Builders of small machine axes (pick-and-place heads, feeders, indexing tables) need a compact AC servo motor that reports its own position. It runs from a separate drive in a cabinet and connects by two short leads. It starts and stops all day, so its rotor must be light. A failed position sensor must be exchangeable in a workshop without disturbing the bearings.

The machine gives these faces: a bore 3 mm deep for a pilot 30 h7, 2.5 mm high, opening into a hole of at least 20 mm; two diagonal M4 threads on a 46 mm circle; and a 40 mm square frame. Screws go in from the motor's side. Couplings need an 8 h6 shaft standing out 25 mm, 20 mm of it usable, with a keyway for a 3 x 3 key and an M3 end thread. The plugs have 4.2 mm pitch: four ways for power and nine for signals. The sensor gets 5 V and answers over RS-485.

The maker is a motor works. Its winding machines use a 0.9 mm needle, and its assembly line has no time for hand shimming.

| Need | Target or limit |
|---|---|
| Yearly volume | 100,000 |
| Supply | 3 x 220 V; 0.9 A continuous, 2.7 A peak |
| Output | 100 W: 0.32 N m at 3,000 r/min; 0.96 N m peak; 5,000 r/min top |
| Shaft load | 78.4 N radial, 8 mm from the tip; 39.2 N axial |
| Rotor inertia | at most 4.5 kg mm² |
| Position | absolute within a turn, 20 bits |
| Length behind mounting face | at most 115 mm |
| Outlets beyond the frame | one side only, at most 15 mm, leads excluded |
| Mass | at most 600 g |
| Free lead | at least 60 mm each |
| Protection | IP40, plugs mated |
| Heat | full output in 40 °C air on a 250 x 250 x 6 mm aluminium plate; case at most 85 °C |

**Design reasoning**

**Requirements and load cases**

The 78.4 N side load acts 21.5 mm outside the middle of the front bearing. With the bearings 65.5 mm apart, the front one carries 78.4 x 87 / 65.5 = 104 N and the rear one 26 N. The axial load may pull or push. Peak torque is three times rated, so the magnetic circuit is sized by the peak and the cooling by the rated point.

**1. A long, thin rotor**

The frame leaves about 36 mm for the stator. I choose a rotor 20.2 mm across, 39 mm long, in a 20.8 mm bore: a gap of 0.3 mm. At 33 mm the hot motor would reach only 0.90 N m at 2.7 A, 6% short of its peak; 39 mm gives 0.90 x 39/33 = 1.06 N m. The shear at the rotor's surface is T / (2πr²L), or 13 kPa rated and 38 kPa peak.

A 24 mm rotor would need only 28 mm of length for the same torque. Its inertia would grow by (24/20.2)², from 4.3 to 6.1 kg mm², which breaks the limit. Of the 4.3, the magnets make 2.1, the cores 1.2, and the shaft with all else that turns 1.0.

**2. Twelve teeth, ten poles, whole rings**

One coil sits on each tooth, which keeps the end turns short. Separate teeth would wind more densely, but would put joints into a yoke only 1.5 mm wide. Whole laminations avoid those joints; the price is a 1.3 mm lane between coils for the 0.9 mm needle.

Each tooth takes 70 turns of 0.236 mm wire, with four coils in series per phase: 11.0 ohm. Rated torque takes 0.77 A in the hot motor. Copper loss at that current is 3 x 0.77² x 11.0 = 20 W cold, and about 25 W with the winding at 90 °C. At 0.45 N m/A the line voltage induced at 5,000 r/min is 0.45 x 524 / √3 = 136 V. With the drop in the hot winding's 14 ohm and 7 mH a phase, 0.77 A needs 157 V of the 220 V.

Twelve slots and ten poles cog 60 times a turn, every 6 degrees. The magnets therefore stand in two rows offset by 3 degrees, so the main cogging of one row opposes the other. Both rows use the same core, one turned over.

**3. An extruded body between two castings**

A cast cup would save a joint. Over 62 mm, though, 1.5 degrees of draft costs 1.6 mm a side, and the wall at the flats is only 2 mm. An extrusion has no draft and is simply bored. The flange and rear bracket, with their ribs and pockets, are die-cast A380.

The four corners are shared out. Two are fluted all the way behind the flange, so an M4 head and its driver reach the mounting holes from behind. The other two hold M3 x 70 through bolts, whose heads lie 0.2 mm below the mounting face.

**4. Getting the heat out**

The stack is 0.07 mm larger than its 36 mm seat and is shrunk into the heated housing. Filled epoxy then fills the space round the winding and carries its heat to the case. It also fills a groove behind the stack, which stops the stator moving rearward. Paper liners stand 2.5 mm proud of the iron to give the creepage distance.

**5. Bearings held at the encoder end**

The front bearing carries 104 N and the rear one 26 N, so the larger 608 sits in front and a 698 at the rear. The rear outer ring is bonded into its bracket, so the encoder end stays still. The front outer ring slides as the aluminium case outgrows the steel shaft. A wave washer preloads both with about 50 N. That exceeds the 39.2 N pull by 11 N, which 0.2 mm less squeeze would use up. The tolerances of washer, case and shaft must be added up before release to show that the shaft stays seated. A push goes through the rear bearing onto the bracket's lip.

The shaft is C45. Its 7.7 mm undercuts see at most 78.4 x 21.5 / 44.8 = 38 MPa in bending. Tripled for the notch, that is 114 MPa, against the 280 MPa or so that C45 endures in rotating bending.

**6. An optical encoder whose head comes in from the side**

A magnet and chip on the shaft end would be simpler, but this type does not reliably give 20 bits. I use a glass disc with 512 lines: nine bits name the line and eleven divide it.

At a track radius of 10.4 mm, an eccentricity of 0.003 mm is already one arcminute. The hub's play on the shaft alone can put it 0.01 mm off, so the disc has 0.2 mm of play on its hub, is centred under a camera on the turning shaft, and is then bonded.

LED, slit, sensor and board form one read head. If it enclosed the disc, neither could be exchanged alone. It is half a cup instead, slides in from the side and is held by two M2 screws. The slit runs 0.5 mm from the disc, set by the pieces themselves, without shims. A collar on the hub meets the bracket after 0.25 mm, before disc and slit can touch.

**7. Two outlets on one side**

The power lead leaves toward the flange. An encoder lead running the same way would hit the 13 mm high power block, so it leaves at 45 degrees and passes beside it. In each block a grommet seals the jacket, and a crimped ferrule behind a rib takes pull and twist. The earth core has its own screw on bare housing metal under the power block.

**Making**

- Flange and bracket: die-cast, with bearing seat and spigot turned in one chucking so they run true to each other.
- Housing: extruded 6063-T6, sawn, bored and drilled. Joint faces and earth seat stay bare of paint.
- Laminations: M400-50A from a progressive die, with bonding varnish.
- Rotor cores: pressed and sintered; the constant section suits the press.
- Shaft: turned, milled, then ground between centres.
- Hub: turned 6061-T6.
- Insulators, cover and blocks: moulded PBT-GF30 V0; cover and blocks are drafted. The cover needs one slide for its side pad.
- Read-head holder: moulded PPS-GF40.
- Encoder plug shell: two moulded PA6-GF30 halves.
- Circuit boards: FR4.
- Grommets and cover gasket: moulded NBR. Block gaskets: die-cut NBR.
- Bought: bearings, washer, magnets, wire, slot paper, disc, slit, electronic parts, cables, plugs and screws.

**Assembly and service**

1. Bond the stack, fit liners and insulators, wind, solder the wire ends to the pins and push in the wedges.
2. Shrink the stator into the housing, pot it, and solder on the connection board.
3. Build the rotor with both bearings. Build and test the read head separately.
4. Fit the power lead: phase cores through the bushed port, earth lug from outside, then the block. Fit the encoder lead and its block to the loose cover.
5. Seat the rear bracket. Pass the rotor in from the front; its 19 mm rear bearing clears the 19.5 mm board bore.
6. Add wave washer, flange and through bolts.
7. Fit gasket, hub and disc; centre and bond the disc.
8. Slide in the read head, align it on its live signals, clamp it and store the pole angle.
9. Push in the board plug, close the cover and fit the outer plugs.

For service, two screws free the cover and two more the read head. A loop of slack lets the cover lift before the board plug is pulled.

**Check against the brief**

| Target | Verdict |
|---|---|
| 100,000 a year | Tooling suits it; line times to be tested |
| 0.32 N m at 0.9 A | Met by estimate: hot, a 33 mm stack would need 0.91 A, and this one needs 0.91 x 33/39 = 0.77 A; to be tested hot |
| 0.96 N m at 2.7 A | Met by estimate: 0.90 x 39/33 = 1.06 N m hot; to be tested hot |
| 5,000 r/min at 220 V | Voltage suffices: 157 V at 0.77 A; to be tested |
| Shaft loads | Shaft strength met: 114 MPa with the notch, against about 280 MPa; preload against the pull open until its tolerances are summed; bearing life to be tested |
| Inertia 4.5 kg mm² | Met by estimate: about 4.3, to be measured |
| 20 bits | Met in resolution; accuracy to be tested |
| Length 115 mm | Met: 106.6 mm |
| Outlets 15 mm, one side | Met: 13 mm |
| Mass 600 g | Met: 540 g, counted with leads of 300 mm; these are shorter |
| Free leads 60 mm | Met: 70 and 81 mm |
| IP40 | Shaft gap 0.5 mm, below the 1 mm probe. Missed at the power plug: its 3 mm rear cavities leave 1.7 mm beside a 1.3 mm core, so it needs a closed back shell; then to be tested |
| Case 85 °C | About 70 °C estimated at 31 W of loss, winding 90 °C; to be tested |
| Mating faces | Met: pilot, holes, shaft and plug pitch as given; 20.2 mm of shaft is free beyond the nose |
| Encoder exchange | Met: bearings undisturbed; a new head must be aligned and the pole angle stored again |

Known trade-offs: the potted stator and bonded rear bearing cannot be repaired. The housing wall is only 0.9 mm where the potting groove passes the flutes, and 1.3 mm beside the shrunk stack. The shrink stress there is still to be worked out, and the fit eased if the wall would yield. There is no brake, so the shaft holds nothing without power. A vertical axis could then drop onto a hand, so I release the motor for one only with a spring-applied brake on the axis itself, and the data sheet and instructions must say so; 115 mm leaves no room for it in the motor. Whether the builders of pick-and-place heads can fit that brake has yet to be asked. Wet places need the optional shaft seal, for which the nose has a seat, and sealed plugs. Static discharge into the open encoder plug remains to be tested.

design.py (build123d, millimetres) builds the pieces and their assembly, and ends with product, the parts list, where each made piece names the folder of its shop programs. Its other words: bodies: what moves as one, the first standing still; joins: how the copies of a body hold; joints: a tree, each at 0 in the pose drawn; cables: drawn only; order: each copy with the way it comes from, and how far; show: about six seconds of the product at work; stands: false if it is held, hung or bolted down; mounted: what a wall, door or bench holds; part_of: the larger machine; in_place: wound, tied or threaded where it sits; yearly: how many are made in a year; spec: the ratings, loads, sizes and flows of such a product; drives: what moves each axis; tools: tool points with their payload. Part 1 of 2:

FILE: design.py
"""100 W AC servo motor, 40 mm frame, with optical encoder and two leads. It stands shaft down, the tip at z = 0."""

from functools import cache
from math import cos, pi, radians, sin, sqrt, tan

from build123d import *


# ---- Frame
FRAME, CORNER_R = 40, 4
BODY_L, SHAFT_OUT = 106.6, 25
FLANGE_T, HOUSING_L, BRACKET_T = 5, 62, 4
FLUTE_AT, FLUTE_R, FLUTE_EDGE_R = 16.5, 4, 0.5
FLUTE_ANGLES, BOLT_ANGLES = (135, 315), (45, 225)
BOLT_AT, BOLT_HOLE = 15.5, 3.4  # through bolts and cover screws, M3
CAST_DRAFT, CORE_DRAFT, MOULD_DRAFT = 1.5, 4, 0.7
LEAD_IN, CAST_FILLET, MOULD_FILLET = 0.3, 0.6, 0.5
MOULD_PLAY = 0.2  # across a moulded peg, pilot or seat
SPIGOT_H, SPIGOT_PLAY = 2.5, 0.02
FRONT_BORE, STATOR_D, REAR_BORE, SHOULDER_RELIEF_D = 35.4, 36, 36.2, 36.4
KEY_GROOVE_D, KEY_GROOVE_Z, KEY_GROOVE_W = 36.8, 81.3, 1.6  # the potting fills it, and so stops the stator at the rear

FACE_Z = SHAFT_OUT
HOUSING_Z = FACE_Z + FLANGE_T
BRACKET_Z = HOUSING_Z + HOUSING_L
SEAL_Z = BRACKET_Z + BRACKET_T
TOP_Z = FACE_Z + BODY_L

# ---- Front flange: the 40 mm servo flange, pilot 30 h7 and two M4 holes on a circle of 46
PILOT_D, PILOT_H = 30, 2.5
MOUNT_PCD, MOUNT_HOLE = 46, 4.5
EAR_DROP, EAR_EDGE_R = 0.5, 0.4
CUTBACK_AT, CUTBACK_H, CUTBACK_R = 13.2, 3.2, 3.1
NOSE_BOSS_D, NOSE_BOSS_H = 18, 2.3
OIL_SEAL_D, OIL_SEAL_W, SHAFT_HOLE = 12, 3, 9  # seat for the optional shaft seal 8 x 12 x 3
FRONT_BOSS_D, FRONT_RING_D, GROOVE_Z, FLANGE_RIBS, RIB_T = 26, 32, 2.5, 6, 1.6

# ---- Bearings: bore, outside, width, outside of the inner ring
FRONT_BEARING = (8, 22, 7, 12.5)  # 608
REAR_BEARING = (8, 19, 6, 11.5)  # 698
FRONT_SEAT_D, REAR_SEAT_D = 22.01, 19.02  # the front ring slides, the rear one is bonded
FRONT_BEARING_Z, REAR_BEARING_Z, JOURNAL_D = 26, BRACKET_Z, 8.005  # journals 8 k5
WASHER_D, WASHER_BORE, WASHER_T, WASHER_WAVES = 21.5, 15.9, 0.3, 3
WASHER_ROOM, WASHER_PRESS = 1.8, 0.2

# ---- Rear bracket
REAR_BOSS_D, REAR_RING_D = 24, 32.4
RELIEF_D, RELIEF_H, LIP_BORE = 16, 0.4, 11
RIM_INSET, RIM_W, RIM_H, RIM_EDGE_R = 2.9, 1.8, 4, 0.5  # the rim enters the cover and backs its gasket
DECK_H, DECK_RIB_W, DECK_PILOT_D, DECK_PILOT_H = 4.5, 4.6, 14, 1.5
POST_D, POST_H, POST_DRAFT = 6, 12, 1
HOLDER_SCREW_R, HOLDER_TAP_DEPTH, HOLDER_DRILL_DEPTH = 15, 5.2, 6
DECK_Z = SEAL_Z + DECK_H

# ---- Stator: 12 slots, 70 turns of 0.236 wire a tooth, four coils a phase in star; 11.0 ohm and 7 mH a phase, 0.45 N m/A.
# At rated load on its plate of 250 x 250 x 6 in air of 40 C it loses 31 W: the case reaches about 70 C and the winding 90 C.
SLOTS, LAMINATIONS, LAMINATION_T = 12, 78, 0.5
STACK_Z, STACK_L, STATOR_BORE = 39, LAMINATIONS * LAMINATION_T, 20.8
SHRINK_FIT = 0.07  # put in at 150 C; in the widest H7 bore it is still tight at 125 C
TAB_ANGLE, TAB_W, TAB_H, TAB_PLAY = 210, 2, 0.8, 0.2  # keys the stack to the housing; the potting takes up its play
TOOTH_W, SLOT_OPENING, SLOT_BOTTOM_R, SLOT_CORNER_R = 2.6, 1.3, 16.5, 0.4
TIP_R, SHOE_R = 11.1, 11.45
STACK_HOLES, STACK_HOLE_R, STACK_HOLE_D = 3, 16.8, 1  # one in each phase
LINER_T, LINER_OVERHANG, SEPARATOR_T = 0.18, 2.5, 0.5  # the overhang is the creepage for 250 V (IEC 60664-1)
INSULATOR_D, INSULATOR_BORE, INSULATOR_H, GUIDE_H = 35, 21.2, 5.6, 4.4
CROWN_H, CROWN_R = 3, 0.4
COIL_FROM, COIL_TO, NEEDLE_LANE = 11.7, 15.9, 1.3  # the wire packs to 64%, and leaves this lane for a needle of 0.9
WIRE_D, WRAP_H = 0.27, 0.8  # over the enamel
PIN_R, PIN_D, PIN_L, PIN_DEPTH, PIN_POST_D, PIN_POST_Z = 10.75, 0.5, 5, 1.8, 1.9, 1.2
FIRST_TOOTH, PIN_HOLE, PAD_R, PHASE_PAD_HOLE = -60, 0.8, 14.2, 1.0
PHASE_PADS = {"U": -62, "V": 36, "W": -94}  # degrees
RING_BOARD_BORE, BOARD_T, BOARD_KEY_ANGLE, BOARD_KEY_D = 19.5, 1.2, 195, 1  # the rear bearing passes the bore
POTTING_Z, POTTING_STEP_D, POTTING_STEP_H = 33.1, 23, 0.4  # the step clears the front bearing
SLOT_PITCH = 360 / SLOTS
STACK_TOP = STACK_Z + STACK_L
RING_BOARD_Z = STACK_TOP + INSULATOR_H
LINED_TOOTH_W, LINER_L = TOOTH_W + 2 * LINER_T, STACK_L + 2 * LINER_OVERHANG
INSULATOR_RING_R = SLOT_BOTTOM_R - LINER_T
BOARD_KEY_R = (INSULATOR_RING_R + INSULATOR_D / 2) / 2
TEETH = [FIRST_TOOTH + k * SLOT_PITCH for k in range(SLOTS)]

# ---- Rotor: ten poles in two rows, offset against cogging; the air gap is 0.3, the inertia 4.3 kg mm2
POLES, SKEW = 10, 3
CORE_D, CORE_BORE, CORE_L, CORE_PLAY = 15.5, 10, STACK_L / 2, 0.02
CORE_KEY_L, CORE_KEYWAY_DEPTH, CORE_KEY_PLAY = 28, 1.4, 0.1  # a 3 x 3 key (DIN 6885)
CORE_RIB_W, CORE_RIB_H = 0.5, 0.4
MAGNET_T, MAGNET_CROWN_R, BOND, BAND_T = 2.2, 3.5, 0.02, 0.15

# ---- Shaft: the end is 8 h6, with a keyway for a 3 x 3 key (DIN 6885) and an M3 hole
SHAFT_D, TIP_CHAMFER = 8, 0.3
KEYWAY_W, KEYWAY_L, KEYWAY_DEPTH = 3, 16, 1.8
END_TAP_DEPTH, END_DRILL_DEPTH, CENTRE_D = 8, 10, 3.5
COLLAR_D, NECK_D, STUB_D, STUB_PLAY, SHAFT_L = 11.5, 9.8, 6, 0.02, 106.5
STUB_TAP_DEPTH, STUB_DRILL_DEPTH = 6.5, 8.5
UNDERCUT_W, UNDERCUT_DEPTH, JOURNAL_SHORT = 0.8, 0.15, 0.3
COLLAR_Z = FRONT_BEARING_Z + FRONT_BEARING[2]
HUB_Z = REAR_BEARING_Z + REAR_BEARING[2]
STUB_Z = HUB_Z - JOURNAL_SHORT
CORE_SEAT_D = CORE_BORE - CORE_PLAY
CORE_KEY_AT = Plane.XZ.offset(CORE_SEAT_D / 2 - KEYWAY_DEPTH).location * Pos(0, STACK_Z + STACK_L / 2)

# ---- Encoder. Holder, LED, slit and board are one read head, which slides over the disc from the side; its own x is that way in.
HUB_NOSE_D, HUB_COLLAR_D, HUB_COLLAR_T, HUB_WAIST_D, HUB_SEAT_D, HUB_SEAT_T = 10.4, 13, 1.5, 9.4, 12, 2
HUB_BORE_L, HUB_WEB_Z, HUB_COUNTERBORE, HUB_PILOT_D, HUB_PILOT_H = 9, 11, 6.2, 8, 0.8
COLLAR_GAP, DISC_GAP = 0.25, 0.5  # the collar meets the bracket before the disc can touch the slit
DISC_Z, DISC_D, DISC_T, TRACK_R = 112.5, 24, 1, 10.4
DISC_PLAY = 0.2  # room to centre the track on the turning shaft, to 0.003 (1 arcmin)
HEAD_ANGLE, HEAD_PLAY = -45, 0.5  # room to align the slit to the disc on the live signals
SLIT_SIZE, SLIT_SINK, SENSOR_SIZE = (4, 4.6, 0.5), 0.4, (4, 5, 1)
HOLDER_D, HOLDER_BORE, HOLDER_H, HOLDER_FLOOR = 32.6, 28.8, 14.5, 1.6
HOLDER_COLUMN_D, HOLDER_HOLE = 5.2, 2 + HEAD_PLAY + 0.1
TOWER_R, TOWER_HOLLOW_R, LED_SEAT_H = 3.1, 2.15, 6.3
LED_LEAD_R, LED_PITCH, LED_HOLE, LED_PROUD = 14.1, 2.54, 1, 0.8
LEAD_GUIDE_R, LEAD_GUIDE_W, LEAD_GUIDE_HOLES = 12.9, 4.8, (1.3, 0.8)
BOARD_SCREW_R, BOARD_SCREW_ANGLES, BOARD_BOSS_D, BOARD_PILOT, BOARD_PILOT_L, BOARD_HOLE = 15, (150, 210), 4.7, 1.8, 7, 2.4
BOARD_PEG_R, BOARD_PEG_ANGLES, BOARD_PEG_D, BOARD_PEG_H = 15.35, (120, 240), 1.2, 3  # taller than the LED's leads
BOARD_BACK, BOARD_FRONT, BOARD_HALF, BOARD_SIDE_R, BOARD_CORNER = 16.3, 9, 17.8, 17.2, 6
SOCKET_X, SOCKET_SIZE, SOCKET_PITCH, BOARD_PLUG_SIZE = 8.4, (4.1, 9.5, 4.25), 1.25, (5.7, 7.5, 2.9)
LOOP_RISE, LOOP_X, LOOP_R, CORE_PITCH = 6.4, -7.5, 5, 0.9  # slack over the board, to lift the cover off before the plug is pulled

# ---- Encoder cover
SEAL_H, SEAL_SQUEEZE, SEAL_INSET = 2.3, 0.5, 0.3
SEAL_COLLAR_DRAFT = 10  # leads the cover on
COVER_INSET, COVER_DRAFT, COVER_EDGE_R, COVER_FLUTE_EDGE_R, WALL = 0.1, 1, 0.4, 0.8, 1.8
NOTCH_R, NOTCH_H = 3.5, 4.5
PAD_X, PAD_Y, PAD_Z, PAD_EDGE_R = 20.5, 13.5, 110.4, 1
COLUMN_R, POST_PLAY = 3.3, 0.15
WINDOW_Y, WINDOW_Z, WINDOW_SIZE = 1.5, 121, (10, 6.5)  # the board's plug passes it
PAD_BOSS_X, PAD_BOSS_W, PAD_PILOT, PAD_PILOT_X = 13.6, 5, 2, 14.4
COVER_Z = SEAL_Z + SEAL_H
COVER_H = TOP_Z - COVER_Z

# ---- Outlet blocks; their own z points away from the motor, their y along it
POWER_Z, POWER_W, POWER_FRONT, POWER_REAR, POWER_H = 79.5, 23.6, -14, 11.5, 13
POWER_SIDE_DRAFT, POWER_REAR_DRAFT, POWER_EDGE_R = 3, 5, 1
POWER_SCREW_Y, POWER_RECESS_R, POWER_SEAT_H = 8, 3.4, 8.5
PORT_Y, PORT_Z, PORT_D = -2.5, 86, 4.5
BUSH_BORE, BUSH_L, BUSH_FLANGE_D, BUSH_FLANGE_T, BUSH_PLAY = 3.5, 2.4, 5.8, 0.8, 0.1
EARTH_Y, EARTH_Z, EARTH_ANGLE, LOCK_WASHER_D, LOCK_WASHER_T = 6.4, 85.7, 230, 6, 0.4  # under the block, on a bare seat
LUG_D, LUG_T, LUG_W, LUG_KNEE, LUG_BEND, LUG_BARREL = 5.5, 0.6, 2.2, 3.6, 45, (1.6, 5)
OUTLET_Y, OUTLET_W, OUTLET_L, OUTLET_H = 1.75, 24.5, 20, 11.5
OUTLET_Z = PAD_Z + OUTLET_L / 2
OUTLET_SCREWS, OUTLET_RECESS_R, OUTLET_SEAT_H = ((-8.75, -5), (8.5, 5.75)), 3.1, 8.5
NOSE_AT, NOSE_W, NOSE_L, NOSE_ANGLE = (9.4, -7.15), 10.8, 1.4, 45
BLOCK_DRAFT = 1
ROOF, SKIRT, BLOCK_HOLE, BLOCK_COLUMN_R = 1.6, 0.9, 2.9, 2.9
GASKET_T, GASKET_ROOM, GASKET_PLAY = 1.5, 1.15, 0.1
GRIP_R, GRIP_SQUEEZE, GRIP_FLARE = 3.7, 0.15, 1.5
GROMMET_NOSE, GROMMET_FLANGE, GROMMET_TAIL, GROMMET_FLANGE_R = 3, 1.8, 1.4, 4.3

# ---- Leads and plugs
LEAD_D, LEAD_BORE, LEAD_H = 5.5, 3.7, 5.5
LEAD_INSIDE = 9.6  # the jacket's length within its block
FERRULE_Y, FERRULE_L, FERRULE_WALL, FERRULE_CRIMP, FERRULE_FLANGE = 6.3, 3, 0.4, 0.25, (9.2, 8, 0.5)
POWER_BEND_R, POWER_PLUG_Z, POWER_STRAIGHT, POWER_BARE = 10, 31, 30, 10
SIGNAL_STRAIGHT, SIGNAL_BEND_R, SIGNAL_END = 15, 40, 3.3
POWER_CORE_D, SIGNAL_CORE_D = 1.3, 0.8
CONTACT_PITCH, CONTACT_D, CONTACT_FROM = 4.2, 2, 3  # Mini Universal Mate-N-Lok pattern
POWER_PLUG = (9.5, 11, 8, 9)  # body across and long, nose across and long
SIGNAL_PLUG = (15, 11, 12.7, 10)
SIGNAL_WAYS = ((-1, 1), (-1, 0), (1, 1), (1, 0), (1, -1))  # data +, data -, +5 V, 0 V, shield
SHELL_L, SHELL_W, SHELL_LOW, SHELL_HIGH, SHELL_SLOPE = 20, 19, 6, 9.25, (8, 14)
SHELL_WALL, SHELL_GRIP, PLUG_NECK, PLUG_COLLAR_T = 1.5, 0.3, 13, 1.5
SHELL_SCREW_X, SHELL_SCREW_Y, SHELL_SEAT_H, SHELL_BOSS_R, SHELL_SPIGOT_R = 4, 6.1, 3.8, 2.5, 1.8

DRILL_POINT = tan(radians(31))
UP = (Align.CENTER, Align.CENTER, Align.MIN)
DOWN = (Align.CENTER, Align.CENTER, Align.MAX)
FLIP = Rot(180, 0, 0)
BOLTS = [(BOLT_AT, BOLT_AT), (-BOLT_AT, -BOLT_AT)]


def polar(r, angle):
    return r * cos(radians(angle)), r * sin(radians(angle))


def slope(height, angle):
    return height * tan(radians(angle))


def half_section(*points):
    """A section to revolve about z, from (diameter, z) points; a third number rounds that corner."""
    with BuildSketch(Plane.XZ) as section:
        Polygon(*[(d / 2, z) for d, z, *_ in points], align=None)
        for d, z, r in (point for point in points if len(point) == 3):
            fillet(section.vertices().sort_by_distance((d / 2, z, 0))[0], r)
    return section.sketch


def edges_at(part, z):
    return [edge for edge in part.edges() if all(abs((edge @ t).Z - z) < 0.01 for t in (0, 0.5, 1))]


def tapped_hole(d, pitch, tap_depth, drill_depth):
    """The room of a blind tapped hole, from z = 0 down."""
    core = d - pitch
    with BuildPart() as hole:
        revolve(half_section((0, 0), (d, 0), (d, -tap_depth), (core, -tap_depth), (core, -drill_depth), (0, -drill_depth - core / 2 * DRILL_POINT)), Axis.Z)
    return hole.part


def corners(at, r, angles, z=0):
    """Corners to take out of the frame: each reaches r inside the point (at, at), and is rounded about it."""
    with BuildSketch(Plane.XY.offset(z)) as sketch:
        with Locations(*[polar((at - r + FRAME / 2) * sqrt(2), angle) for angle in angles]):
            RectangleRounded(FRAME, FRAME, r)
    return sketch.sketch


def frame_outline(inset=0, z=0, edge_r=FLUTE_EDGE_R):
    """The rounded square with its two flutes."""
    with BuildSketch(Plane.XY.offset(z)) as outline:
        RectangleRounded(FRAME - 2 * inset, FRAME - 2 * inset, CORNER_R - inset)
        add(corners(FLUTE_AT, FLUTE_R + inset, FLUTE_ANGLES), mode=Mode.SUBTRACT)
        flute_wall = FLUTE_AT - FLUTE_R - inset
        fillet([v for v in outline.vertices() if v.X * v.Y < 0 and abs(abs(v.X) + abs(v.Y) - flute_wall - FRAME / 2 + inset) < 0.01], edge_r)
    return outline.sketch


# ---------------------------------------------------------------- Case

def make_front_flange():
    top, nose = FLANGE_T + SPIGOT_H, -PILOT_H - NOSE_BOSS_H
    floor = FRONT_BEARING_Z - FACE_Z - WASHER_ROOM
    spigot = FRONT_BORE - SPIGOT_PLAY
    with BuildPart() as flange:
        with BuildSketch(Plane.XY.offset(FLANGE_T)):
            RectangleRounded(FRAME, FRAME, CORNER_R)
        extrude(amount=-FLANGE_T, taper=CAST_DRAFT)
        extrude(corners(FLUTE_AT, FLUTE_R, FLUTE_ANGLES, FLANGE_T - EAR_DROP), EAR_DROP, mode=Mode.SUBTRACT)
        fillet([e for e in edges_at(flange, FLANGE_T - EAR_DROP) if max(abs((e @ 0.5).X), abs((e @ 0.5).Y)) > FLUTE_AT + 2], EAR_EDGE_R)
        with BuildSketch() as cutbacks:
            add(corners(CUTBACK_AT + 1, 1, BOLT_ANGLES))
            with Locations(*BOLTS):
                Circle(CUTBACK_R)
        extrude(amount=CUTBACK_H, taper=CAST_DRAFT, mode=Mode.SUBTRACT)
        # Pilot, spigot and nose
        revolve(half_section((0, -PILOT_H), (PILOT_D - 2 * LEAD_IN, -PILOT_H), (PILOT_D, LEAD_IN - PILOT_H), (PILOT_D, 1), (spigot, 1),
                             (spigot, top - LEAD_IN), (spigot - 2 * LEAD_IN, top), (0, top)), Axis.Z)
        revolve(half_section((0, nose), (NOSE_BOSS_D - 2 * LEAD_IN, nose), (NOSE_BOSS_D, nose + LEAD_IN), (NOSE_BOSS_D, 0), (0, 0)), Axis.Z)
        # Cored pockets between the ribs round the bearing boss
        with BuildSketch(Plane.XY.offset(top)) as pockets:
            Circle(FRONT_RING_D / 2)
            Circle(FRONT_BOSS_D / 2 - 0.3, mode=Mode.SUBTRACT)
            with PolarLocations(FRONT_BOSS_D / 2, FLANGE_RIBS):
                Rectangle(FRAME / 4, RIB_T, mode=Mode.SUBTRACT)
            fillet(pockets.vertices(), 1)
        extrude(amount=GROOVE_Z - top, taper=CORE_DRAFT, mode=Mode.SUBTRACT)
        fillet(edges_at(flange, GROOVE_Z), CAST_FILLET)
        # Seats of oil seal and bearing
        revolve(half_section((0, nose), (OIL_SEAL_D + 2 * LEAD_IN, nose), (OIL_SEAL_D, nose + LEAD_IN), (OIL_SEAL_D, nose + OIL_SEAL_W), (SHAFT_HOLE, nose + OIL_SEAL_W),
                             (SHAFT_HOLE, floor), (FRONT_SEAT_D, floor), (FRONT_SEAT_D, top - LEAD_IN), (FRONT_SEAT_D + 2 * LEAD_IN, top), (0, top)), Axis.Z, mode=Mode.SUBTRACT)
        with Locations(*[polar(MOUNT_PCD / 2, angle) for angle in FLUTE_ANGLES]):
            Cylinder(MOUNT_HOLE / 2, FLANGE_T, align=UP, mode=Mode.SUBTRACT)
        with Locations(*BOLTS):
            Cylinder(BOLT_HOLE / 2, FLANGE_T, align=UP, mode=Mode.SUBTRACT)
    return flange.part


def stator_tab(play=0):
    """The laminations' tab, or with play its groove in the housing."""
    with BuildSketch() as tab:
        with PolarLocations(STATOR_D / 2 + TAB_H + play, 1, TAB_ANGLE):
            RectangleRounded(4 * TAB_H, TAB_W + 2 * play, 0.3 + play, align=(Align.MAX, Align.CENTER))
    return tab.sketch


def housing_bore():
    """The bore as (diameter, z), from the housing's front face."""
    shoulder, seat_end, groove = STACK_Z - HOUSING_Z, STACK_TOP - HOUSING_Z, KEY_GROOVE_Z - HOUSING_Z
    return [(FRONT_BORE + 2 * LEAD_IN, 0), (FRONT_BORE, LEAD_IN), (FRONT_BORE, shoulder), (SHOULDER_RELIEF_D, shoulder), (SHOULDER_RELIEF_D, shoulder + LAMINATION_T),
            (STATOR_D, shoulder + LAMINATION_T), (STATOR_D, seat_end), (REAR_BORE, seat_end + 0.5), (REAR_BORE, groove), (KEY_GROOVE_D, groove),
            (KEY_GROOVE_D, groove + KEY_GROOVE_W), (REAR_BORE, groove + KEY_GROOVE_W), (REAR_BORE, HOUSING_L - LEAD_IN), (REAR_BORE + 2 * LEAD_IN, HOUSING_L)]


def make_housing():
    with BuildPart() as housing:
        extrude(frame_outline(), HOUSING_L)
        extrude(stator_tab(TAB_PLAY), HOUSING_L, mode=Mode.SUBTRACT)
        with Locations(*BOLTS):
            Cylinder(BOLT_HOLE / 2, HOUSING_L, align=UP, mode=Mode.SUBTRACT)
        revolve(half_section((0, 0), *housing_bore(), (0, HOUSING_L)), Axis.Z, mode=Mode.SUBTRACT)
        # Wire port, the M3 hole of the earth screw and the two M2.5 holes of the power block
        with BuildSketch(Plane.YZ.offset(FRAME / 2)):
            with Locations((PORT_Y, PORT_Z - HOUSING_Z)):
                Circle(PORT_D / 2)
            with Locations((EARTH_Y, EARTH_Z - HOUSING_Z)):
                Circle(3 / 2)
            with Locations((POWER_SCREW_Y, POWER_Z - HOUSING_Z), (-POWER_SCREW_Y, POWER_Z - HOUSING_Z)):
                Circle(2.5 / 2)
        extrude(amount=-FRAME / 4, mode=Mode.SUBTRACT)
        with Locations(Plane.YZ.offset(FRAME / 2) * Pos(PORT_Y, PORT_Z - HOUSING_Z)):
            Cone(PORT_D / 2, PORT_D / 2 + LEAD_IN, LEAD_IN, align=DOWN, mode=Mode.SUBTRACT)
    return housing.part


def deck_outline(z):
    """The bearing boss, and its rib out to the read head's two screws."""
    with BuildSketch(Plane.XY.offset(z)) as outline:
        Circle(REAR_BOSS_D / 2)
        SlotCenterToCenter(2 * HOLDER_SCREW_R, DECK_RIB_W, rotation=BOLT_ANGLES[0])
    return outline.sketch


def make_rear_bracket():
    lip, rim, deck = HUB_Z - BRACKET_Z, BRACKET_T + RIM_H, BRACKET_T + DECK_H
    spigot, top = REAR_BORE - SPIGOT_PLAY, deck + DECK_PILOT_H
    with BuildPart() as bracket:
        extrude(frame_outline(), BRACKET_T, taper=CAST_DRAFT)
        extrude(frame_outline(RIM_INSET, BRACKET_T, RIM_EDGE_R), RIM_H, taper=CAST_DRAFT)
        with BuildSketch(Plane.XY.offset(BRACKET_T)):
            with Locations(*BOLTS):
                Circle(POST_D / 2)
        extrude(amount=POST_H, taper=POST_DRAFT)
        seal_face = bracket.faces().filter_by_position(Axis.Z, BRACKET_T - 0.01, BRACKET_T + 0.01).sort_by(SortBy.AREA)[-1]
        fillet(seal_face.inner_wires()[0].edges(), CAST_FILLET)
        # Cored pockets between rim, boss and rib
        with BuildSketch(Plane.XY.offset(rim)) as pockets:
            Rectangle(FRAME - 2 * (RIM_INSET + RIM_W), FRAME - 2 * (RIM_INSET + RIM_W))
            add(corners(FLUTE_AT, FLUTE_R + RIM_INSET + RIM_W, FLUTE_ANGLES), mode=Mode.SUBTRACT)
            Circle(REAR_BOSS_D / 2, mode=Mode.SUBTRACT)
            Rectangle(2 * FRAME, DECK_RIB_W, rotation=BOLT_ANGLES[0], mode=Mode.SUBTRACT)
            fillet(pockets.vertices(), 1)
        extrude(amount=-RIM_H, taper=CORE_DRAFT, mode=Mode.SUBTRACT)
        fillet([e for floor in bracket.faces(Select.LAST).group_by(Axis.Z)[0] for e in floor.edges()], CAST_FILLET)
        # Deck and pilot for the read head, and the spigot ring
        extrude(deck_outline(rim), DECK_H - RIM_H)
        revolve(half_section((0, 0), (DECK_PILOT_D, 0), (DECK_PILOT_D, top - LEAD_IN), (DECK_PILOT_D - 2 * LEAD_IN, top), (0, top)), Axis.Z)
        revolve(half_section((REAR_RING_D - 2, 1), (REAR_RING_D - 2, 0), (REAR_RING_D, 0, CAST_FILLET), (REAR_RING_D + 2 * slope(SPIGOT_H, CORE_DRAFT), -SPIGOT_H),
                             (spigot - 2 * LEAD_IN, -SPIGOT_H), (spigot, LEAD_IN - SPIGOT_H), (spigot, 1)), Axis.Z)
        revolve(half_section((0, 0), (REAR_SEAT_D + 2 * LEAD_IN, 0), (REAR_SEAT_D, LEAD_IN), (REAR_SEAT_D, lip), (RELIEF_D, lip),
                             (RELIEF_D, lip + RELIEF_H), (LIP_BORE, lip + RELIEF_H), (LIP_BORE, top), (0, top)), Axis.Z, mode=Mode.SUBTRACT)
        # M3 through the posts: through bolts from below, cover screws from above
        with Locations(*BOLTS):
            Cylinder(3 / 2, BRACKET_T + POST_H, align=UP, mode=Mode.SUBTRACT)
        with Locations(*[(*polar(HOLDER_SCREW_R, angle), deck) for angle in BOLT_ANGLES]):
            add(tapped_hole(2, 0.4, HOLDER_TAP_DEPTH, HOLDER_DRILL_DEPTH), mode=Mode.SUBTRACT)
    return bracket.part


# ---------------------------------------------------------------- Stator

FRONT_INSULATOR_AT, REAR_INSULATOR_AT = Pos(0, 0, STACK_Z) * FLIP, Pos(0, 0, STACK_TOP)
SLOTS_AT = [Pos(0, 0, STACK_Z - LINER_OVERHANG) * Rot(0, 0, angle + SLOT_PITCH / 2) for angle in TEETH]
COILS_AT = [Pos(0, 0, STACK_Z) * Rot(0, 0, angle) for angle in TEETH]
PINS_AT = [Pos(*polar(PIN_R, angle), STACK_TOP + GUIDE_H - PIN_DEPTH) for angle in TEETH]


@cache
def stator_slot(inset=0):
    """One slot about +x, without its opening."""
    flank = [Vector(r, -TOOTH_W / 2).rotate(Axis.Z, SLOT_PITCH / 2) for r in (SHOE_R, STATOR_D / 2)]
    side = [(TIP_R, SLOT_OPENING / 2), *[(p.X, p.Y) for p in flank]]
    with BuildSketch() as slot:
        Polygon(*[(x, -y) for x, y in side], *side[::-1], align=None)
        Circle(SLOT_BOTTOM_R, mode=Mode.INTERSECT)
        fillet(slot.vertices().group_by(Axis.X)[-1], SLOT_CORNER_R)
        if inset:
            offset(amount=-inset, kind=Kind.INTERSECTION)
    return slot.sketch


@cache
def stator_face(d, bore, tab=False, inset=0):
    """A ring with the twelve open slots; a tooth lies on +x."""
    with BuildSketch() as face:
        Circle(d / 2)
        if tab:
            add(stator_tab())
        Circle(bore / 2, mode=Mode.SUBTRACT)
        with PolarLocations(0, SLOTS, SLOT_PITCH / 2):
            add(stator_slot(inset), mode=Mode.SUBTRACT)
        with PolarLocations(TIP_R, SLOTS, SLOT_PITCH / 2):
            Rectangle(2, SLOT_OPENING, mode=Mode.SUBTRACT)
    return face.sketch


def make_stator_lamination():
    with BuildPart() as lamination:
        with BuildSketch():
            add(stator_face(STATOR_D + SHRINK_FIT, STATOR_BORE, tab=True))
            with PolarLocations(STACK_HOLE_R, STACK_HOLES):
                Circle(STACK_HOLE_D / 2, mode=Mode.SUBTRACT)
        extrude(amount=LAMINATION_T)
    return lamination.part


@cache
def make_slot_liner():
    """It stands proud of the iron at both ends, up to the insulators' crowns."""
    with BuildPart() as liner:
        with BuildSketch():
            add(stator_slot())
            add(stator_slot(LINER_T), mode=Mode.SUBTRACT)
            with Locations((TIP_R, 0)):
                Rectangle(2, SLOT_OPENING, mode=Mode.SUBTRACT)
        extrude(amount=LINER_L)
    return liner.part


@cache
def make_slot_wedge():
    """Pushed in after winding: its head laps both lips of the liner and shuts the slot, its stem parts the two coils."""
    with BuildPart() as wedge:
        with BuildSketch():
            add(stator_slot(LINER_T))
            RegularPolygon(COIL_FROM, SLOTS, major_radius=False, mode=Mode.INTERSECT)
            with Locations((COIL_FROM, 0)):
                Rectangle(INSULATOR_RING_R - 0.1 - COIL_FROM, SEPARATOR_T, align=(Align.MIN, Align.CENTER))
        extrude(amount=LINER_L)
    return wedge.part


def tooth_crown():
    with BuildPart() as crown:
        with Locations((COIL_FROM, 0, LINER_OVERHANG)):
            Box(SLOT_BOTTOM_R - COIL_FROM, LINED_TOOTH_W, CROWN_H - LINER_OVERHANG, align=(Align.MIN, Align.CENTER, Align.MIN))
        fillet(crown.edges().filter_by(Axis.X).group_by(Axis.Z)[-1], CROWN_R)
    return crown.part


@cache
def make_front_insulator():
    """The crowns, guides and ring overhang the liners' cut edges, so that the wire bends over plastic only."""
    with BuildPart() as insulator:
        extrude(stator_face(INSULATOR_D, INSULATOR_BORE), LINER_OVERHANG)
        # Outer ring and inner guides, which keep the end turns between them
        with BuildSketch(Plane.XY.offset(LINER_OVERHANG)):
            Circle(INSULATOR_D / 2)
            Circle(INSULATOR_RING_R, mode=Mode.SUBTRACT)
        extrude(amount=INSULATOR_H - LINER_OVERHANG, taper=0.5)
        with BuildSketch(Plane.XY.offset(LINER_OVERHANG)):
            add(stator_face(INSULATOR_D, INSULATOR_BORE, inset=LINER_T))
            RegularPolygon(COIL_FROM, SLOTS, major_radius=False, rotation=SLOT_PITCH / 2, mode=Mode.INTERSECT)
        extrude(amount=GUIDE_H - LINER_OVERHANG)
        with PolarLocations(0, SLOTS):
            add(tooth_crown())
        with PolarLocations(STACK_HOLE_R, STACK_HOLES):
            Cone((STACK_HOLE_D - MOULD_PLAY) / 2 - 0.06, (STACK_HOLE_D - MOULD_PLAY) / 2, 1.5, align=DOWN)
    return insulator.part


@cache
def make_rear_insulator():
    """The front insulator with a post on each guide, moulded round a terminal pin, and a key that clocks the connection board."""
    with BuildPart() as insulator:
        add(make_front_insulator())
        with Locations((0, 0, GUIDE_H)), PolarLocations(PIN_R, SLOTS):
            Cone(PIN_POST_D / 2, PIN_POST_D / 2 - 0.03, GUIDE_H - PIN_POST_Z, align=DOWN)
        add([REAR_INSULATOR_AT.inverse() * place * make_terminal_pin() for place in PINS_AT], mode=Mode.SUBTRACT)
        with Locations((*polar(BOARD_KEY_R, BOARD_KEY_ANGLE), INSULATOR_H)):
            Cone(BOARD_KEY_D / 2, BOARD_KEY_D / 2 - 0.1, 2 * BOARD_T, align=UP)
    return insulator.part


@cache
def make_terminal_pin():
    with BuildPart() as pin:
        Cylinder(PIN_D / 2, PIN_L, align=UP)
        chamfer(pin.edges().filter_by(GeomType.CIRCLE), PIN_D / 4)
    return pin.part


@cache
def make_coil():
    """One tooth's winding, from the stack's front face, with the end that the winder wraps round the terminal pin."""
    length, wrap_z = STACK_L + 2 * CROWN_H, STACK_L + GUIDE_H
    build = slope(COIL_TO, SLOT_PITCH / 2) - NEEDLE_LANE / 2 / cos(radians(SLOT_PITCH / 2)) - LINED_TOOTH_W / 2
    with BuildPart() as coil:
        with BuildSketch(Plane.YZ.offset(COIL_TO)):
            with Locations((0, STACK_L / 2)):
                RectangleRounded(LINED_TOOTH_W + 2 * build, length + 2 * build, CROWN_R + build)
        extrude(amount=COIL_TO - COIL_FROM, dir=(-1, 0, 0), taper=SLOT_PITCH / 2)
        with BuildSketch(Plane.YZ):
            with Locations((0, STACK_L / 2)):
                RectangleRounded(LINED_TOOTH_W, length, CROWN_R)
        extrude(amount=STATOR_D / 2, mode=Mode.SUBTRACT)
        with BuildSketch(Plane.XZ):
            with BuildLine():
                FilletPolyline((PIN_R, wrap_z + WRAP_H / 2), (COIL_FROM + 1, wrap_z + WRAP_H / 2), (COIL_FROM + 1, STACK_L + CROWN_H + WIRE_D), radius=0.5)
            trace(line_width=WIRE_D)
        extrude(amount=WIRE_D / 2, both=True)
        with Locations((PIN_R, 0, wrap_z)):
            Cylinder(PIN_D / 2 + WIRE_D, WRAP_H, align=UP)
            Cylinder(PIN_D / 2, WRAP_H, align=UP, mode=Mode.SUBTRACT)
    return coil.part


def make_potting():
    """Cast under vacuum in the housing, round a mandrel: it seals the winding from the iron, leads its heat to the case, and locks the stator. Only the pins and the board's key stand out."""
    step_z, post_z = POTTING_Z + POTTING_STEP_H, STACK_TOP + PIN_POST_Z - 0.2
    wall = [(d, HOUSING_Z + z) for d, z in housing_bore() if POTTING_Z < HOUSING_Z + z < RING_BOARD_Z and d != SHOULDER_RELIEF_D]
    with BuildPart() as potting:
        revolve(half_section((POTTING_STEP_D, POTTING_Z), (FRONT_BORE, POTTING_Z), *wall, (REAR_BORE, RING_BOARD_Z), (RING_BOARD_BORE, RING_BOARD_Z),
                             (RING_BOARD_BORE, post_z), (STATOR_BORE, post_z), (STATOR_BORE, step_z), (POTTING_STEP_D, step_z)), Axis.Z)
        with Locations((0, 0, POTTING_Z)):
            add(extrude(stator_tab(TAB_PLAY), RING_BOARD_Z - POTTING_Z, mode=Mode.PRIVATE))
        # Plugs keep the holes of the power block's screws open
        with BuildSketch(Plane.YZ.offset(FRAME / 2)):
            with Locations((POWER_SCREW_Y, POWER_Z), (-POWER_SCREW_Y, POWER_Z)):
                Circle(2.5 / 2)
        extrude(amount=-4, mode=Mode.SUBTRACT)
        # What it embeds
        stack = extrude(stator_face(STATOR_D + SHRINK_FIT, STATOR_BORE - 1, tab=True), STACK_L, mode=Mode.PRIVATE)
        for piece, places in ((make_coil(), COILS_AT), (Solid.make_cylinder(PIN_D / 2, PIN_L), PINS_AT), (make_slot_wedge(), SLOTS_AT), (make_slot_liner(), SLOTS_AT),
                              (stack, [Pos(0, 0, STACK_Z)]), (make_front_insulator(), [FRONT_INSULATOR_AT]), (make_rear_insulator(), [REAR_INSULATOR_AT])):
            add([place * piece for place in places], mode=Mode.SUBTRACT)
    return potting.part


def make_connection_board():
    with BuildPart() as board:
        with BuildSketch():
            Circle(INSULATOR_D / 2)
            Circle(RING_BOARD_BORE / 2, mode=Mode.SUBTRACT)
            with PolarLocations(PIN_R, SLOTS):
                Circle(PIN_HOLE / 2, mode=Mode.SUBTRACT)
            with Locations(*[polar(PAD_R, angle) for angle in PHASE_PADS.values()]):
                Circle(PHASE_PAD_HOLE / 2, mode=Mode.SUBTRACT)
            with PolarLocations(BOARD_KEY_R + 1, 1, BOARD_KEY_ANGLE):
                SlotCenterToCenter(2, BOARD_KEY_D + MOULD_PLAY, mode=Mode.SUBTRACT)
        extrude(amount=BOARD_T)
    return board.part


# ---------------------------------------------------------------- Rotor

def make_core_key():
    with BuildPart() as key:
        with BuildSketch():
            SlotOverall(CORE_KEY_L, KEYWAY_W, rotation=90)
        extrude(amount=KEYWAY_W)
    return key.part


def make_shaft():
    seat, stub, step = CORE_SEAT_D, STUB_D - STUB_PLAY, FRONT_BEARING_Z - UNDERCUT_W
    with BuildPart() as shaft:
        revolve(half_section(
            (0, 0), (SHAFT_D - 2 * TIP_CHAMFER, 0), (SHAFT_D, TIP_CHAMFER), (SHAFT_D, step), (JOURNAL_D, FRONT_BEARING_Z), (JOURNAL_D, COLLAR_Z),
            (COLLAR_D, COLLAR_Z), (COLLAR_D, STACK_Z), (seat, STACK_Z), (seat, STACK_TOP), (NECK_D, STACK_TOP + 1), (NECK_D, REAR_BEARING_Z),
            (JOURNAL_D, REAR_BEARING_Z), (JOURNAL_D, STUB_Z - LEAD_IN), (SHAFT_D - 2 * LEAD_IN, STUB_Z), (stub, STUB_Z), (stub, SHAFT_L - LEAD_IN), (stub - 2 * LEAD_IN, SHAFT_L), (0, SHAFT_L)), Axis.Z)
        # Undercuts for the grinding wheel
        for d, z in ((SHAFT_D, step), (SHAFT_D, COLLAR_Z - UNDERCUT_W), (seat, STACK_Z), (SHAFT_D, REAR_BEARING_Z), (stub, STUB_Z)):
            root = d - 2 * UNDERCUT_DEPTH
            revolve(half_section((root, z), (COLLAR_D + 1, z), (COLLAR_D + 1, z + UNDERCUT_W), (root, z + UNDERCUT_W)), Axis.Z, mode=Mode.SUBTRACT)
        with BuildSketch(Plane.XZ.offset(SHAFT_D / 2 - KEYWAY_DEPTH)):
            SlotOverall(2 * KEYWAY_L, KEYWAY_W, rotation=90)
        extrude(amount=KEYWAY_DEPTH, mode=Mode.SUBTRACT)
        with Locations(CORE_KEY_AT):
            add(make_core_key(), mode=Mode.SUBTRACT)
        # An M3 hole in each end, with a 60 degree centre
        for end, depths in ((Rot(180, 0, 0), (END_TAP_DEPTH, END_DRILL_DEPTH)), (Pos(0, 0, SHAFT_L), (STUB_TAP_DEPTH, STUB_DRILL_DEPTH))):
            with Locations(end):
                add(tapped_hole(3, 0.5, *depths), mode=Mode.SUBTRACT)
                Cone(0, CENTRE_D / 2, slope(CENTRE_D / 2, 60), align=DOWN, mode=Mode.SUBTRACT)
    return shaft.part


def rotor_core_outline():
    """The ribs stand half the offset off the keyway, so that the second core, turned over, gives the whole of it."""
    with BuildSketch() as outline:
        Circle(CORE_D / 2)
        with PolarLocations(CORE_D / 2, POLES, SKEW / 2):
            Rectangle(2 * CORE_RIB_H, CORE_RIB_W)
    return outline.sketch


def core_keyway():
    with BuildSketch() as keyway:
        RectangleRounded(KEYWAY_W + CORE_KEY_PLAY, CORE_BORE / 2 + CORE_KEYWAY_DEPTH, 0.25, align=(Align.CENTER, Align.MAX))
    return keyway.sketch


def make_rotor_core():
    with BuildPart() as core:
        extrude(rotor_core_outline(), CORE_L)
        Cylinder(CORE_BORE / 2, CORE_L, align=UP, mode=Mode.SUBTRACT)
        chamfer(core.edges().filter_by(GeomType.CIRCLE).sort_by(SortBy.RADIUS)[:2], LEAD_IN)
        extrude(core_keyway(), CORE_L, mode=Mode.SUBTRACT)
    return core.part


def make_magnet():
    """A loaf, thinner at its edges for a sine-shaped field; it lies on +x."""
    apex = (CORE_RIB_W / 2 + 2 * BOND) / sin(pi / POLES)
    with BuildPart() as magnet:
        with BuildSketch():
            Polygon((apex, 0), (apex + CORE_D, -slope(CORE_D, 180 / POLES)), (apex + CORE_D, slope(CORE_D, 180 / POLES)), align=None)
            with Locations((CORE_D / 2 + MAGNET_T - MAGNET_CROWN_R, 0)):
                Circle(MAGNET_CROWN_R, mode=Mode.INTERSECT)
            Circle(CORE_D / 2 + BOND, mode=Mode.SUBTRACT)
        extrude(amount=CORE_L - 0.2)
    return magnet.part


def make_ring(d, bore, length, edge=0):
    with BuildPart() as ring:
        Cylinder(d / 2, length, align=UP)
        if edge:
            chamfer(ring.edges().filter_by(GeomType.CIRCLE), edge)
        Cylinder(bore / 2, length, align=UP, mode=Mode.SUBTRACT)
    return ring.part


def make_magnet_band():
    return make_ring(CORE_D + 2 * (MAGNET_T + BAND_T), CORE_D + 2 * MAGNET_T, STACK_L)


def make_inner_ring(bore, d, width, inner):
    return make_ring(inner, bore, width)


def make_outer_ring(bore, d, width, inner):
    return make_ring(d, inner + 0.5, width, LEAD_IN)


def make_wave_washer():
    rise, steps = WASHER_ROOM + WASHER_PRESS - WASHER_T, 12 * WASHER_WAVES
    with BuildLine() as waves:
        for d in (WASHER_BORE, WASHER_D):
            Spline(*[(*polar(d / 2, 360 * k / steps), rise * (1 - cos(2 * pi * WASHER_WAVES * k / steps)) / 2) for k in range(steps)], periodic=True)
    with BuildPart() as washer:
        add(Solid.extrude(Face.make_surface_from_curves(*waves.edges()), (0, 0, WASHER_T)))
    return washer.part


# ---------------------------------------------------------------- Encoder

def hub_profile():
    """The hub's outside as (diameter, z), from the nose that bears on the inner ring."""
    collar, seat = DECK_Z + DECK_PILOT_H + COLLAR_GAP - HUB_Z, DISC_Z - HUB_Z
    return [(HUB_NOSE_D - 2 * LEAD_IN, 0), (HUB_NOSE_D, LEAD_IN), (HUB_NOSE_D, collar), (HUB_COLLAR_D, collar), (HUB_COLLAR_D, collar + HUB_COLLAR_T),
            (HUB_WAIST_D, collar + HUB_COLLAR_T), (HUB_WAIST_D, seat - HUB_SEAT_T), (HUB_SEAT_D, seat - HUB_SEAT_T), (HUB_SEAT_D, seat),
            (HUB_PILOT_D, seat), (HUB_PILOT_D, seat + HUB_PILOT_H - 0.2), (HUB_PILOT_D - 0.4, seat + HUB_PILOT_H)]


def make_encoder_hub():
    """Its screw clamps it against the inner ring at any angle; the angle to the poles is then stored in the encoder."""
    top = DISC_Z - HUB_Z + HUB_PILOT_H
    with BuildPart() as hub:
        revolve(half_section(*hub_profile(), (HUB_COUNTERBORE, top), (HUB_COUNTERBORE, HUB_WEB_Z), (BOLT_HOLE, HUB_WEB_Z), (BOLT_HOLE, HUB_BORE_L),
                             (STUB_D, HUB_BORE_L), (STUB_D, LEAD_IN), (STUB_D + 2 * LEAD_IN, 0)), Axis.Z)
    return hub.part


def make_code_disc():
    return make_ring(DISC_D, HUB_PILOT_D + DISC_PLAY, DISC_T)


def make_plate(size):
    with BuildPart() as plate:
        Box(*size, align=UP)
    return plate.part


def tower_outline(r, end):
    """Round about the LED, and straight from there out to x = -end."""
    with BuildSketch() as outline:
        with Locations((-TRACK_R, 0)):
            Circle(r)
            Rectangle(end - TRACK_R, 2 * r, align=(Align.MAX, Align.CENTER))
    return outline.sketch


HOLDER_SCREWS = [(0, HOLDER_SCREW_R), (0, -HOLDER_SCREW_R)]
BOARD_SCREWS = [polar(BOARD_SCREW_R, angle) for angle in BOARD_SCREW_ANGLES]
BOARD_PEGS = [polar(BOARD_PEG_R, angle) for angle in BOARD_PEG_ANGLES]
LED_LEADS = [(-LED_LEAD_R, LED_PITCH / 2), (-LED_LEAD_R, -LED_PITCH / 2)]


def holder_underside():
    """What is cored from below: the LED's shaft, the funnels for its leads, the two columns, and the board bosses up to their pilot holes."""
    wide, narrow = LEAD_GUIDE_HOLES
    with BuildPart() as cores:
        extrude(tower_outline(TOWER_HOLLOW_R, LED_LEAD_R + 0.8), LED_SEAT_H, taper=MOULD_DRAFT)
        with Locations(*[(x, y, LED_SEAT_H) for x, y in LED_LEADS]):
            Cone(wide / 2, narrow / 2, HOLDER_H - LED_SEAT_H, align=UP)
        with Locations(*HOLDER_SCREWS):
            Cone(HOLDER_HOLE / 2 + slope(HOLDER_H, MOULD_DRAFT), HOLDER_HOLE / 2, HOLDER_H, align=UP)
        with BuildSketch():
            with Locations(*BOARD_SCREWS):
                Circle(BOARD_PILOT / 2 + 0.45)
        extrude(amount=HOLDER_H - BOARD_PILOT_L, taper=MOULD_DRAFT)
    return cores.part

def make_encoder_holder():
    """Half a cup, open toward +x, so that the disc passes between its columns."""
    slit_z, lean = DISC_Z - DECK_Z - DISC_GAP - SLIT_SIZE[2], slope(HOLDER_H, MOULD_DRAFT)
    with BuildPart() as holder:
        Cone(HOLDER_D / 2, HOLDER_D / 2 - lean, HOLDER_H, align=UP)
        with Locations((0, 0, HOLDER_FLOOR)):
            Cone(HOLDER_BORE / 2, HOLDER_BORE / 2 + lean, HOLDER_H, align=UP, mode=Mode.SUBTRACT)
        fillet(edges_at(holder, HOLDER_FLOOR), MOULD_FILLET)
        split(bisect_by=Plane.YZ, keep=Keep.BOTTOM)
        for places, d in ((HOLDER_SCREWS, HOLDER_COLUMN_D), (BOARD_SCREWS, BOARD_BOSS_D)):
            with Locations(*places):
                Cone(d / 2, d / 2 - lean, HOLDER_H, align=UP)
        # The LED's tower, and behind the disc the guide that brings its leads up to the board
        extrude(tower_outline(TOWER_R, HOLDER_BORE / 2 + 1.2), slit_z + SLIT_SINK, taper=MOULD_DRAFT)
        with BuildSketch(Plane.XY.offset(slit_z)):
            with Locations((-LEAD_GUIDE_R, 0)):
                Rectangle(HOLDER_BORE / 2 + 1 - LEAD_GUIDE_R, LEAD_GUIDE_W, align=(Align.MAX, Align.CENTER))
        extrude(amount=HOLDER_H - slit_z, taper=MOULD_DRAFT)
        add(holder_underside(), mode=Mode.SUBTRACT)
        # Seats of LED and slit; the glass is pushed against the two datum walls on -x and -y, and its play lies on the other two
        with Locations((-TRACK_R, 0, slit_z)):
            Cone((3 + MOULD_PLAY) / 2, (3 + MOULD_PLAY) / 2 + 0.06, slit_z - LED_SEAT_H, align=DOWN, mode=Mode.SUBTRACT)
            with Locations((MOULD_PLAY / 2, MOULD_PLAY / 2)):
                Box(SLIT_SIZE[0] + MOULD_PLAY, SLIT_SIZE[1] + MOULD_PLAY, SLIT_SIZE[2], align=UP, mode=Mode.SUBTRACT)
        # The notch that stops on the bracket's pilot; pilot holes and pegs for the board
        Cylinder((DECK_PILOT_D + HEAD_PLAY) / 2, HOLDER_FLOOR, align=UP, mode=Mode.SUBTRACT)
        with Locations(*[(x, y, HOLDER_H) for x, y in BOARD_SCREWS]):
            Cone(BOARD_PILOT / 2 - slope(BOARD_PILOT_L, MOULD_DRAFT), BOARD_PILOT / 2, BOARD_PILOT_L, align=DOWN, mode=Mode.SUBTRACT)
        with Locations(*[(x, y, HOLDER_H) for x, y in BOARD_PEGS]):
            Cone(BOARD_PEG_D / 2, BOARD_PEG_D / 2 - 0.15, BOARD_PEG_H, align=UP)
    return holder.part


def make_led():
    """A 3 mm LED, its flange on z = 0; the leads turn round and rise to the board."""
    out, top = TRACK_R - LED_LEAD_R, HOLDER_H + BOARD_T + LED_PROUD - (LED_SEAT_H - 1)
    with BuildPart() as led:
        Cylinder(3.8 / 2, 1, align=UP)
        Cylinder(3 / 2, 5.2, align=UP)
        fillet(led.edges().sort_by(Axis.Z)[-1], 1.4)
        for y in (-LED_PITCH / 2, LED_PITCH / 2):
            with BuildSketch(Plane.XZ.offset(y)):
                with BuildLine():
                    FilletPolyline((0, 0.5), (0, -2.5), (out, -2.5), (out, top), radius=0.8)
                trace(line_width=0.5)
            extrude(amount=0.25, both=True)
    return led.part


def board_outline():
    side = BOARD_SIDE_R * sqrt(2)
    half = [(BOARD_FRONT, BOARD_HALF - BOARD_CORNER), (BOARD_FRONT - BOARD_CORNER, BOARD_HALF), (BOARD_HALF - side, BOARD_HALF), (-BOARD_BACK, side - BOARD_BACK)]
    return [*half, *[(x, -y) for x, y in half[::-1]]]


def make_encoder_board():
    with BuildPart() as board:
        with BuildSketch():
            Polygon(*board_outline(), align=None)
            for places, d in ((HOLDER_SCREWS, HOLDER_HOLE), (BOARD_SCREWS, BOARD_HOLE), (BOARD_PEGS, BOARD_PEG_D + MOULD_PLAY), (LED_LEADS, LED_HOLE)):
                with Locations(*places):
                    Circle(d / 2, mode=Mode.SUBTRACT)
        extrude(amount=BOARD_T)
    return board.part


def make_board_socket():
    """JST GH, five ways, side entry; the mouth is at x = 0, on the axis."""
    with BuildPart() as socket:
        Box(*SOCKET_SIZE, align=(Align.MAX, Align.CENTER, Align.CENTER))
        Box(SOCKET_SIZE[0] - 0.8, BOARD_PLUG_SIZE[1] + 0.06, BOARD_PLUG_SIZE[2] + 0.06, align=(Align.MAX, Align.CENTER, Align.CENTER), mode=Mode.SUBTRACT)
        # Window for the latch, and the keyway
        with Locations((-1.6, 0, 0)):
            Box(1.4, 3, SOCKET_SIZE[2], align=UP, mode=Mode.SUBTRACT)
        with Locations((0, BOARD_PLUG_SIZE[1] / 2, -0.6)):
            Box(SOCKET_SIZE[0] - 0.8, 0.9, 0.9, align=(Align.MAX, Align.CENTER, Align.CENTER), mode=Mode.SUBTRACT)
    return socket.part


def make_board_plug():
    """Drawn as it sits in the socket."""
    nose, top = 0.8 - SOCKET_SIZE[0], BOARD_PLUG_SIZE[2] / 2
    with BuildPart() as plug:
        with Locations((nose, 0, 0)):
            Box(*BOARD_PLUG_SIZE, align=(Align.MIN, Align.CENTER, Align.CENTER))
        with Locations((nose, BOARD_PLUG_SIZE[1] / 2, -0.6)):
            Box(BOARD_PLUG_SIZE[0], 0.8, 0.8, align=(Align.MIN, Align.CENTER, Align.CENTER))
        with BuildSketch(Plane.XZ):
            Polygon((-2.2, top), (-0.95, top), (-0.95, top + 0.4), align=None)
        extrude(amount=1.3, both=True)
    return plug.part


def make_cover_gasket():
    """Drawn free: the cover seats on the posts, and squeezes it by 18%. It lies round the bracket's rim, and its collar is caught between that rim and the cover's wall."""
    with BuildPart() as gasket:
        extrude(frame_outline(SEAL_INSET, edge_r=COVER_FLUTE_EDGE_R), SEAL_H + SEAL_SQUEEZE)
        # Collar
        extrude(frame_outline(COVER_INSET + WALL, SEAL_H + SEAL_SQUEEZE, 1.2), RIM_H - SEAL_H - SEAL_SQUEEZE, taper=SEAL_COLLAR_DRAFT)
        with BuildSketch():
            add(frame_outline(RIM_INSET, edge_r=RIM_EDGE_R))
            with Locations(*BOLTS):
                Circle(POST_D / 2 + 0.02)
        extrude(amount=RIM_H, mode=Mode.SUBTRACT)
    return gasket.part


def cover_skin():
    """The cover's outside, from its rim at z = 0."""
    pad_z, notch_z = PAD_Z - COVER_Z, COVER_H - NOTCH_H
    with BuildPart() as skin:
        with BuildSketch():
            RectangleRounded(FRAME - 2 * COVER_INSET, FRAME - 2 * COVER_INSET, CORNER_R - COVER_INSET)
        extrude(amount=COVER_H, taper=COVER_DRAFT)
        fillet(skin.edges().group_by(Axis.Z)[-1], COVER_EDGE_R)
        # Pad for the encoder block
        with BuildSketch(Plane.XZ.offset(-PAD_Y)) as pad:
            Polygon((PAD_X - 2 * WALL, pad_z), (PAD_X, pad_z), (PAD_X, COVER_H), (PAD_X - 2 * WALL, COVER_H), align=None)
            fillet(pad.vertices().group_by(Axis.X)[-1].sort_by(Axis.Y)[-1], PAD_EDGE_R)
        extrude(amount=2 * PAD_Y)
        extrude(corners(FLUTE_AT, FLUTE_R + COVER_INSET, FLUTE_ANGLES), COVER_H, taper=-COVER_DRAFT, mode=Mode.SUBTRACT)
        fillet([e for e in skin.edges().filter_by(GeomType.LINE) if e.center().X * e.center().Y < 0 and abs(e.tangent_at().Z) > 0.99
                and max(abs(e.center().X), abs(e.center().Y)) > FLUTE_AT + 2 and min(abs(e.center().X), abs(e.center().Y)) < FLUTE_AT - 2], COVER_FLUTE_EDGE_R)
        # Screw notches; the pad runs on into the nearer one
        with BuildSketch(Plane.XY.offset(notch_z)):
            add(corners(BOLT_AT, NOTCH_R, BOLT_ANGLES))
            with Locations((BOLT_AT, PAD_Y)):
                Rectangle(FRAME, FRAME, align=(Align.MIN, Align.MAX), mode=Mode.SUBTRACT)
            with Locations(*BOLTS):
                Circle(NOTCH_R)
        extrude(amount=NOTCH_H, taper=-COVER_DRAFT, mode=Mode.SUBTRACT)
        fillet([e for e in edges_at(skin, notch_z) if all(max(abs((e @ t).X), abs((e @ t).Y)) > FLUTE_AT + 1.5 for t in (0, 0.5, 1)) and min(abs((e @ 0.5).X), abs((e @ 0.5).Y)) > PAD_Y + 0.1],
               COVER_EDGE_R)
    return skin.part


def cover_room():
    """The cover's inside, with the sockets that locate it on the bracket's posts."""
    height, column_z = COVER_H - WALL, POST_H - SEAL_H
    with BuildPart() as room:
        extrude(frame_outline(COVER_INSET + WALL, edge_r=1.2), height, taper=COVER_DRAFT)
        fillet(room.edges().group_by(Axis.Z)[-1], MOULD_FILLET)
        extrude(corners(BOLT_AT, COLUMN_R, BOLT_ANGLES, column_z), height, taper=-MOULD_DRAFT, mode=Mode.SUBTRACT)
        extrude(corners(BOLT_AT, NOTCH_R + ROOF, BOLT_ANGLES, COVER_H - NOTCH_H - WALL), height, taper=-COVER_DRAFT, mode=Mode.SUBTRACT)
        # Bosses for the screws of the encoder block hang from the roof
        for y, z in OUTLET_SCREWS:
            with BuildSketch(Plane.XY.offset(OUTLET_Z + z - PAD_BOSS_W / 2 - COVER_Z)):
                with Locations((PAD_BOSS_X, OUTLET_Y + y)):
                    RectangleRounded(FRAME / 4, PAD_BOSS_W, 0.8, align=(Align.MIN, Align.CENTER))
            extrude(amount=height, taper=-MOULD_DRAFT, mode=Mode.SUBTRACT)
        with BuildSketch():
            with Locations(*BOLTS):
                Circle(POST_D / 2 - slope(SEAL_H, POST_DRAFT) + POST_PLAY)
        extrude(amount=column_z, taper=POST_DRAFT)
        with Locations(*[(x, y, column_z) for x, y in BOLTS]):
            Cone(BOLT_HOLE / 2 + slope(COVER_H - NOTCH_H - column_z, MOULD_DRAFT), BOLT_HOLE / 2, COVER_H - NOTCH_H - column_z, align=UP)
    return room.part


def cover_pad_holes():
    """The window for the board's plug, the two pilot holes, and a pocket that thins the longer boss."""
    face = Plane.YZ.offset(PAD_X).shift_origin((PAD_X, 0, -COVER_Z))
    with BuildPart() as holes:
        with BuildSketch(face):
            with Locations((WINDOW_Y, WINDOW_Z)):
                RectangleRounded(*WINDOW_SIZE, 1.5)
        extrude(amount=-2 * WALL, taper=2)
        with BuildSketch(face):
            with Locations(*[(OUTLET_Y + y, OUTLET_Z + z) for y, z in OUTLET_SCREWS]):
                Circle(PAD_PILOT / 2)
            with Locations((OUTLET_Y + OUTLET_SCREWS[0][0], OUTLET_Z + 2.5)):
                SlotOverall(9, 2, rotation=90)
        extrude(amount=PAD_PILOT_X - PAD_X, taper=MOULD_DRAFT)
    return holes.part


def make_encoder_cover():
    with BuildPart() as cover:
        add(cover_skin())
        add(cover_room(), mode=Mode.SUBTRACT)
        add(cover_pad_holes(), mode=Mode.SUBTRACT)
    return cover.part


# ---------------------------------------------------------------- Outlet blocks

POWER_MOUTH = Pos(0, POWER_FRONT)  # where a lead enters its block; +y points inward
OUTLET_MOUTH = Pos(*NOSE_AT) * Rot(0, 0, NOSE_ANGLE)
POWER_SCREWS = [(-POWER_SCREW_Y, 0), (POWER_SCREW_Y, 0)]
PORT, EARTH = Pos(PORT_Y, PORT_Z - POWER_Z), Pos(EARTH_Y, EARTH_Z - POWER_Z) * Rot(0, 0, EARTH_ANGLE)


def arch(r, y, foot=0):
    """An arch round the lead, in the plane across it at y, flared toward its foot."""
    side, drop = polar(r, GRIP_FLARE)
    base = side + slope(LEAD_H + drop - foot, GRIP_FLARE)
    with BuildSketch(Plane.XZ.offset(-y)) as section:
        with BuildLine():
            Polyline((-side, LEAD_H + drop), (-base, foot), (base, foot), (side, LEAD_H + drop))
            ThreePointArc((side, LEAD_H + drop), (0, LEAD_H + r), (-side, LEAD_H + drop))
        make_face()
    return section.sketch
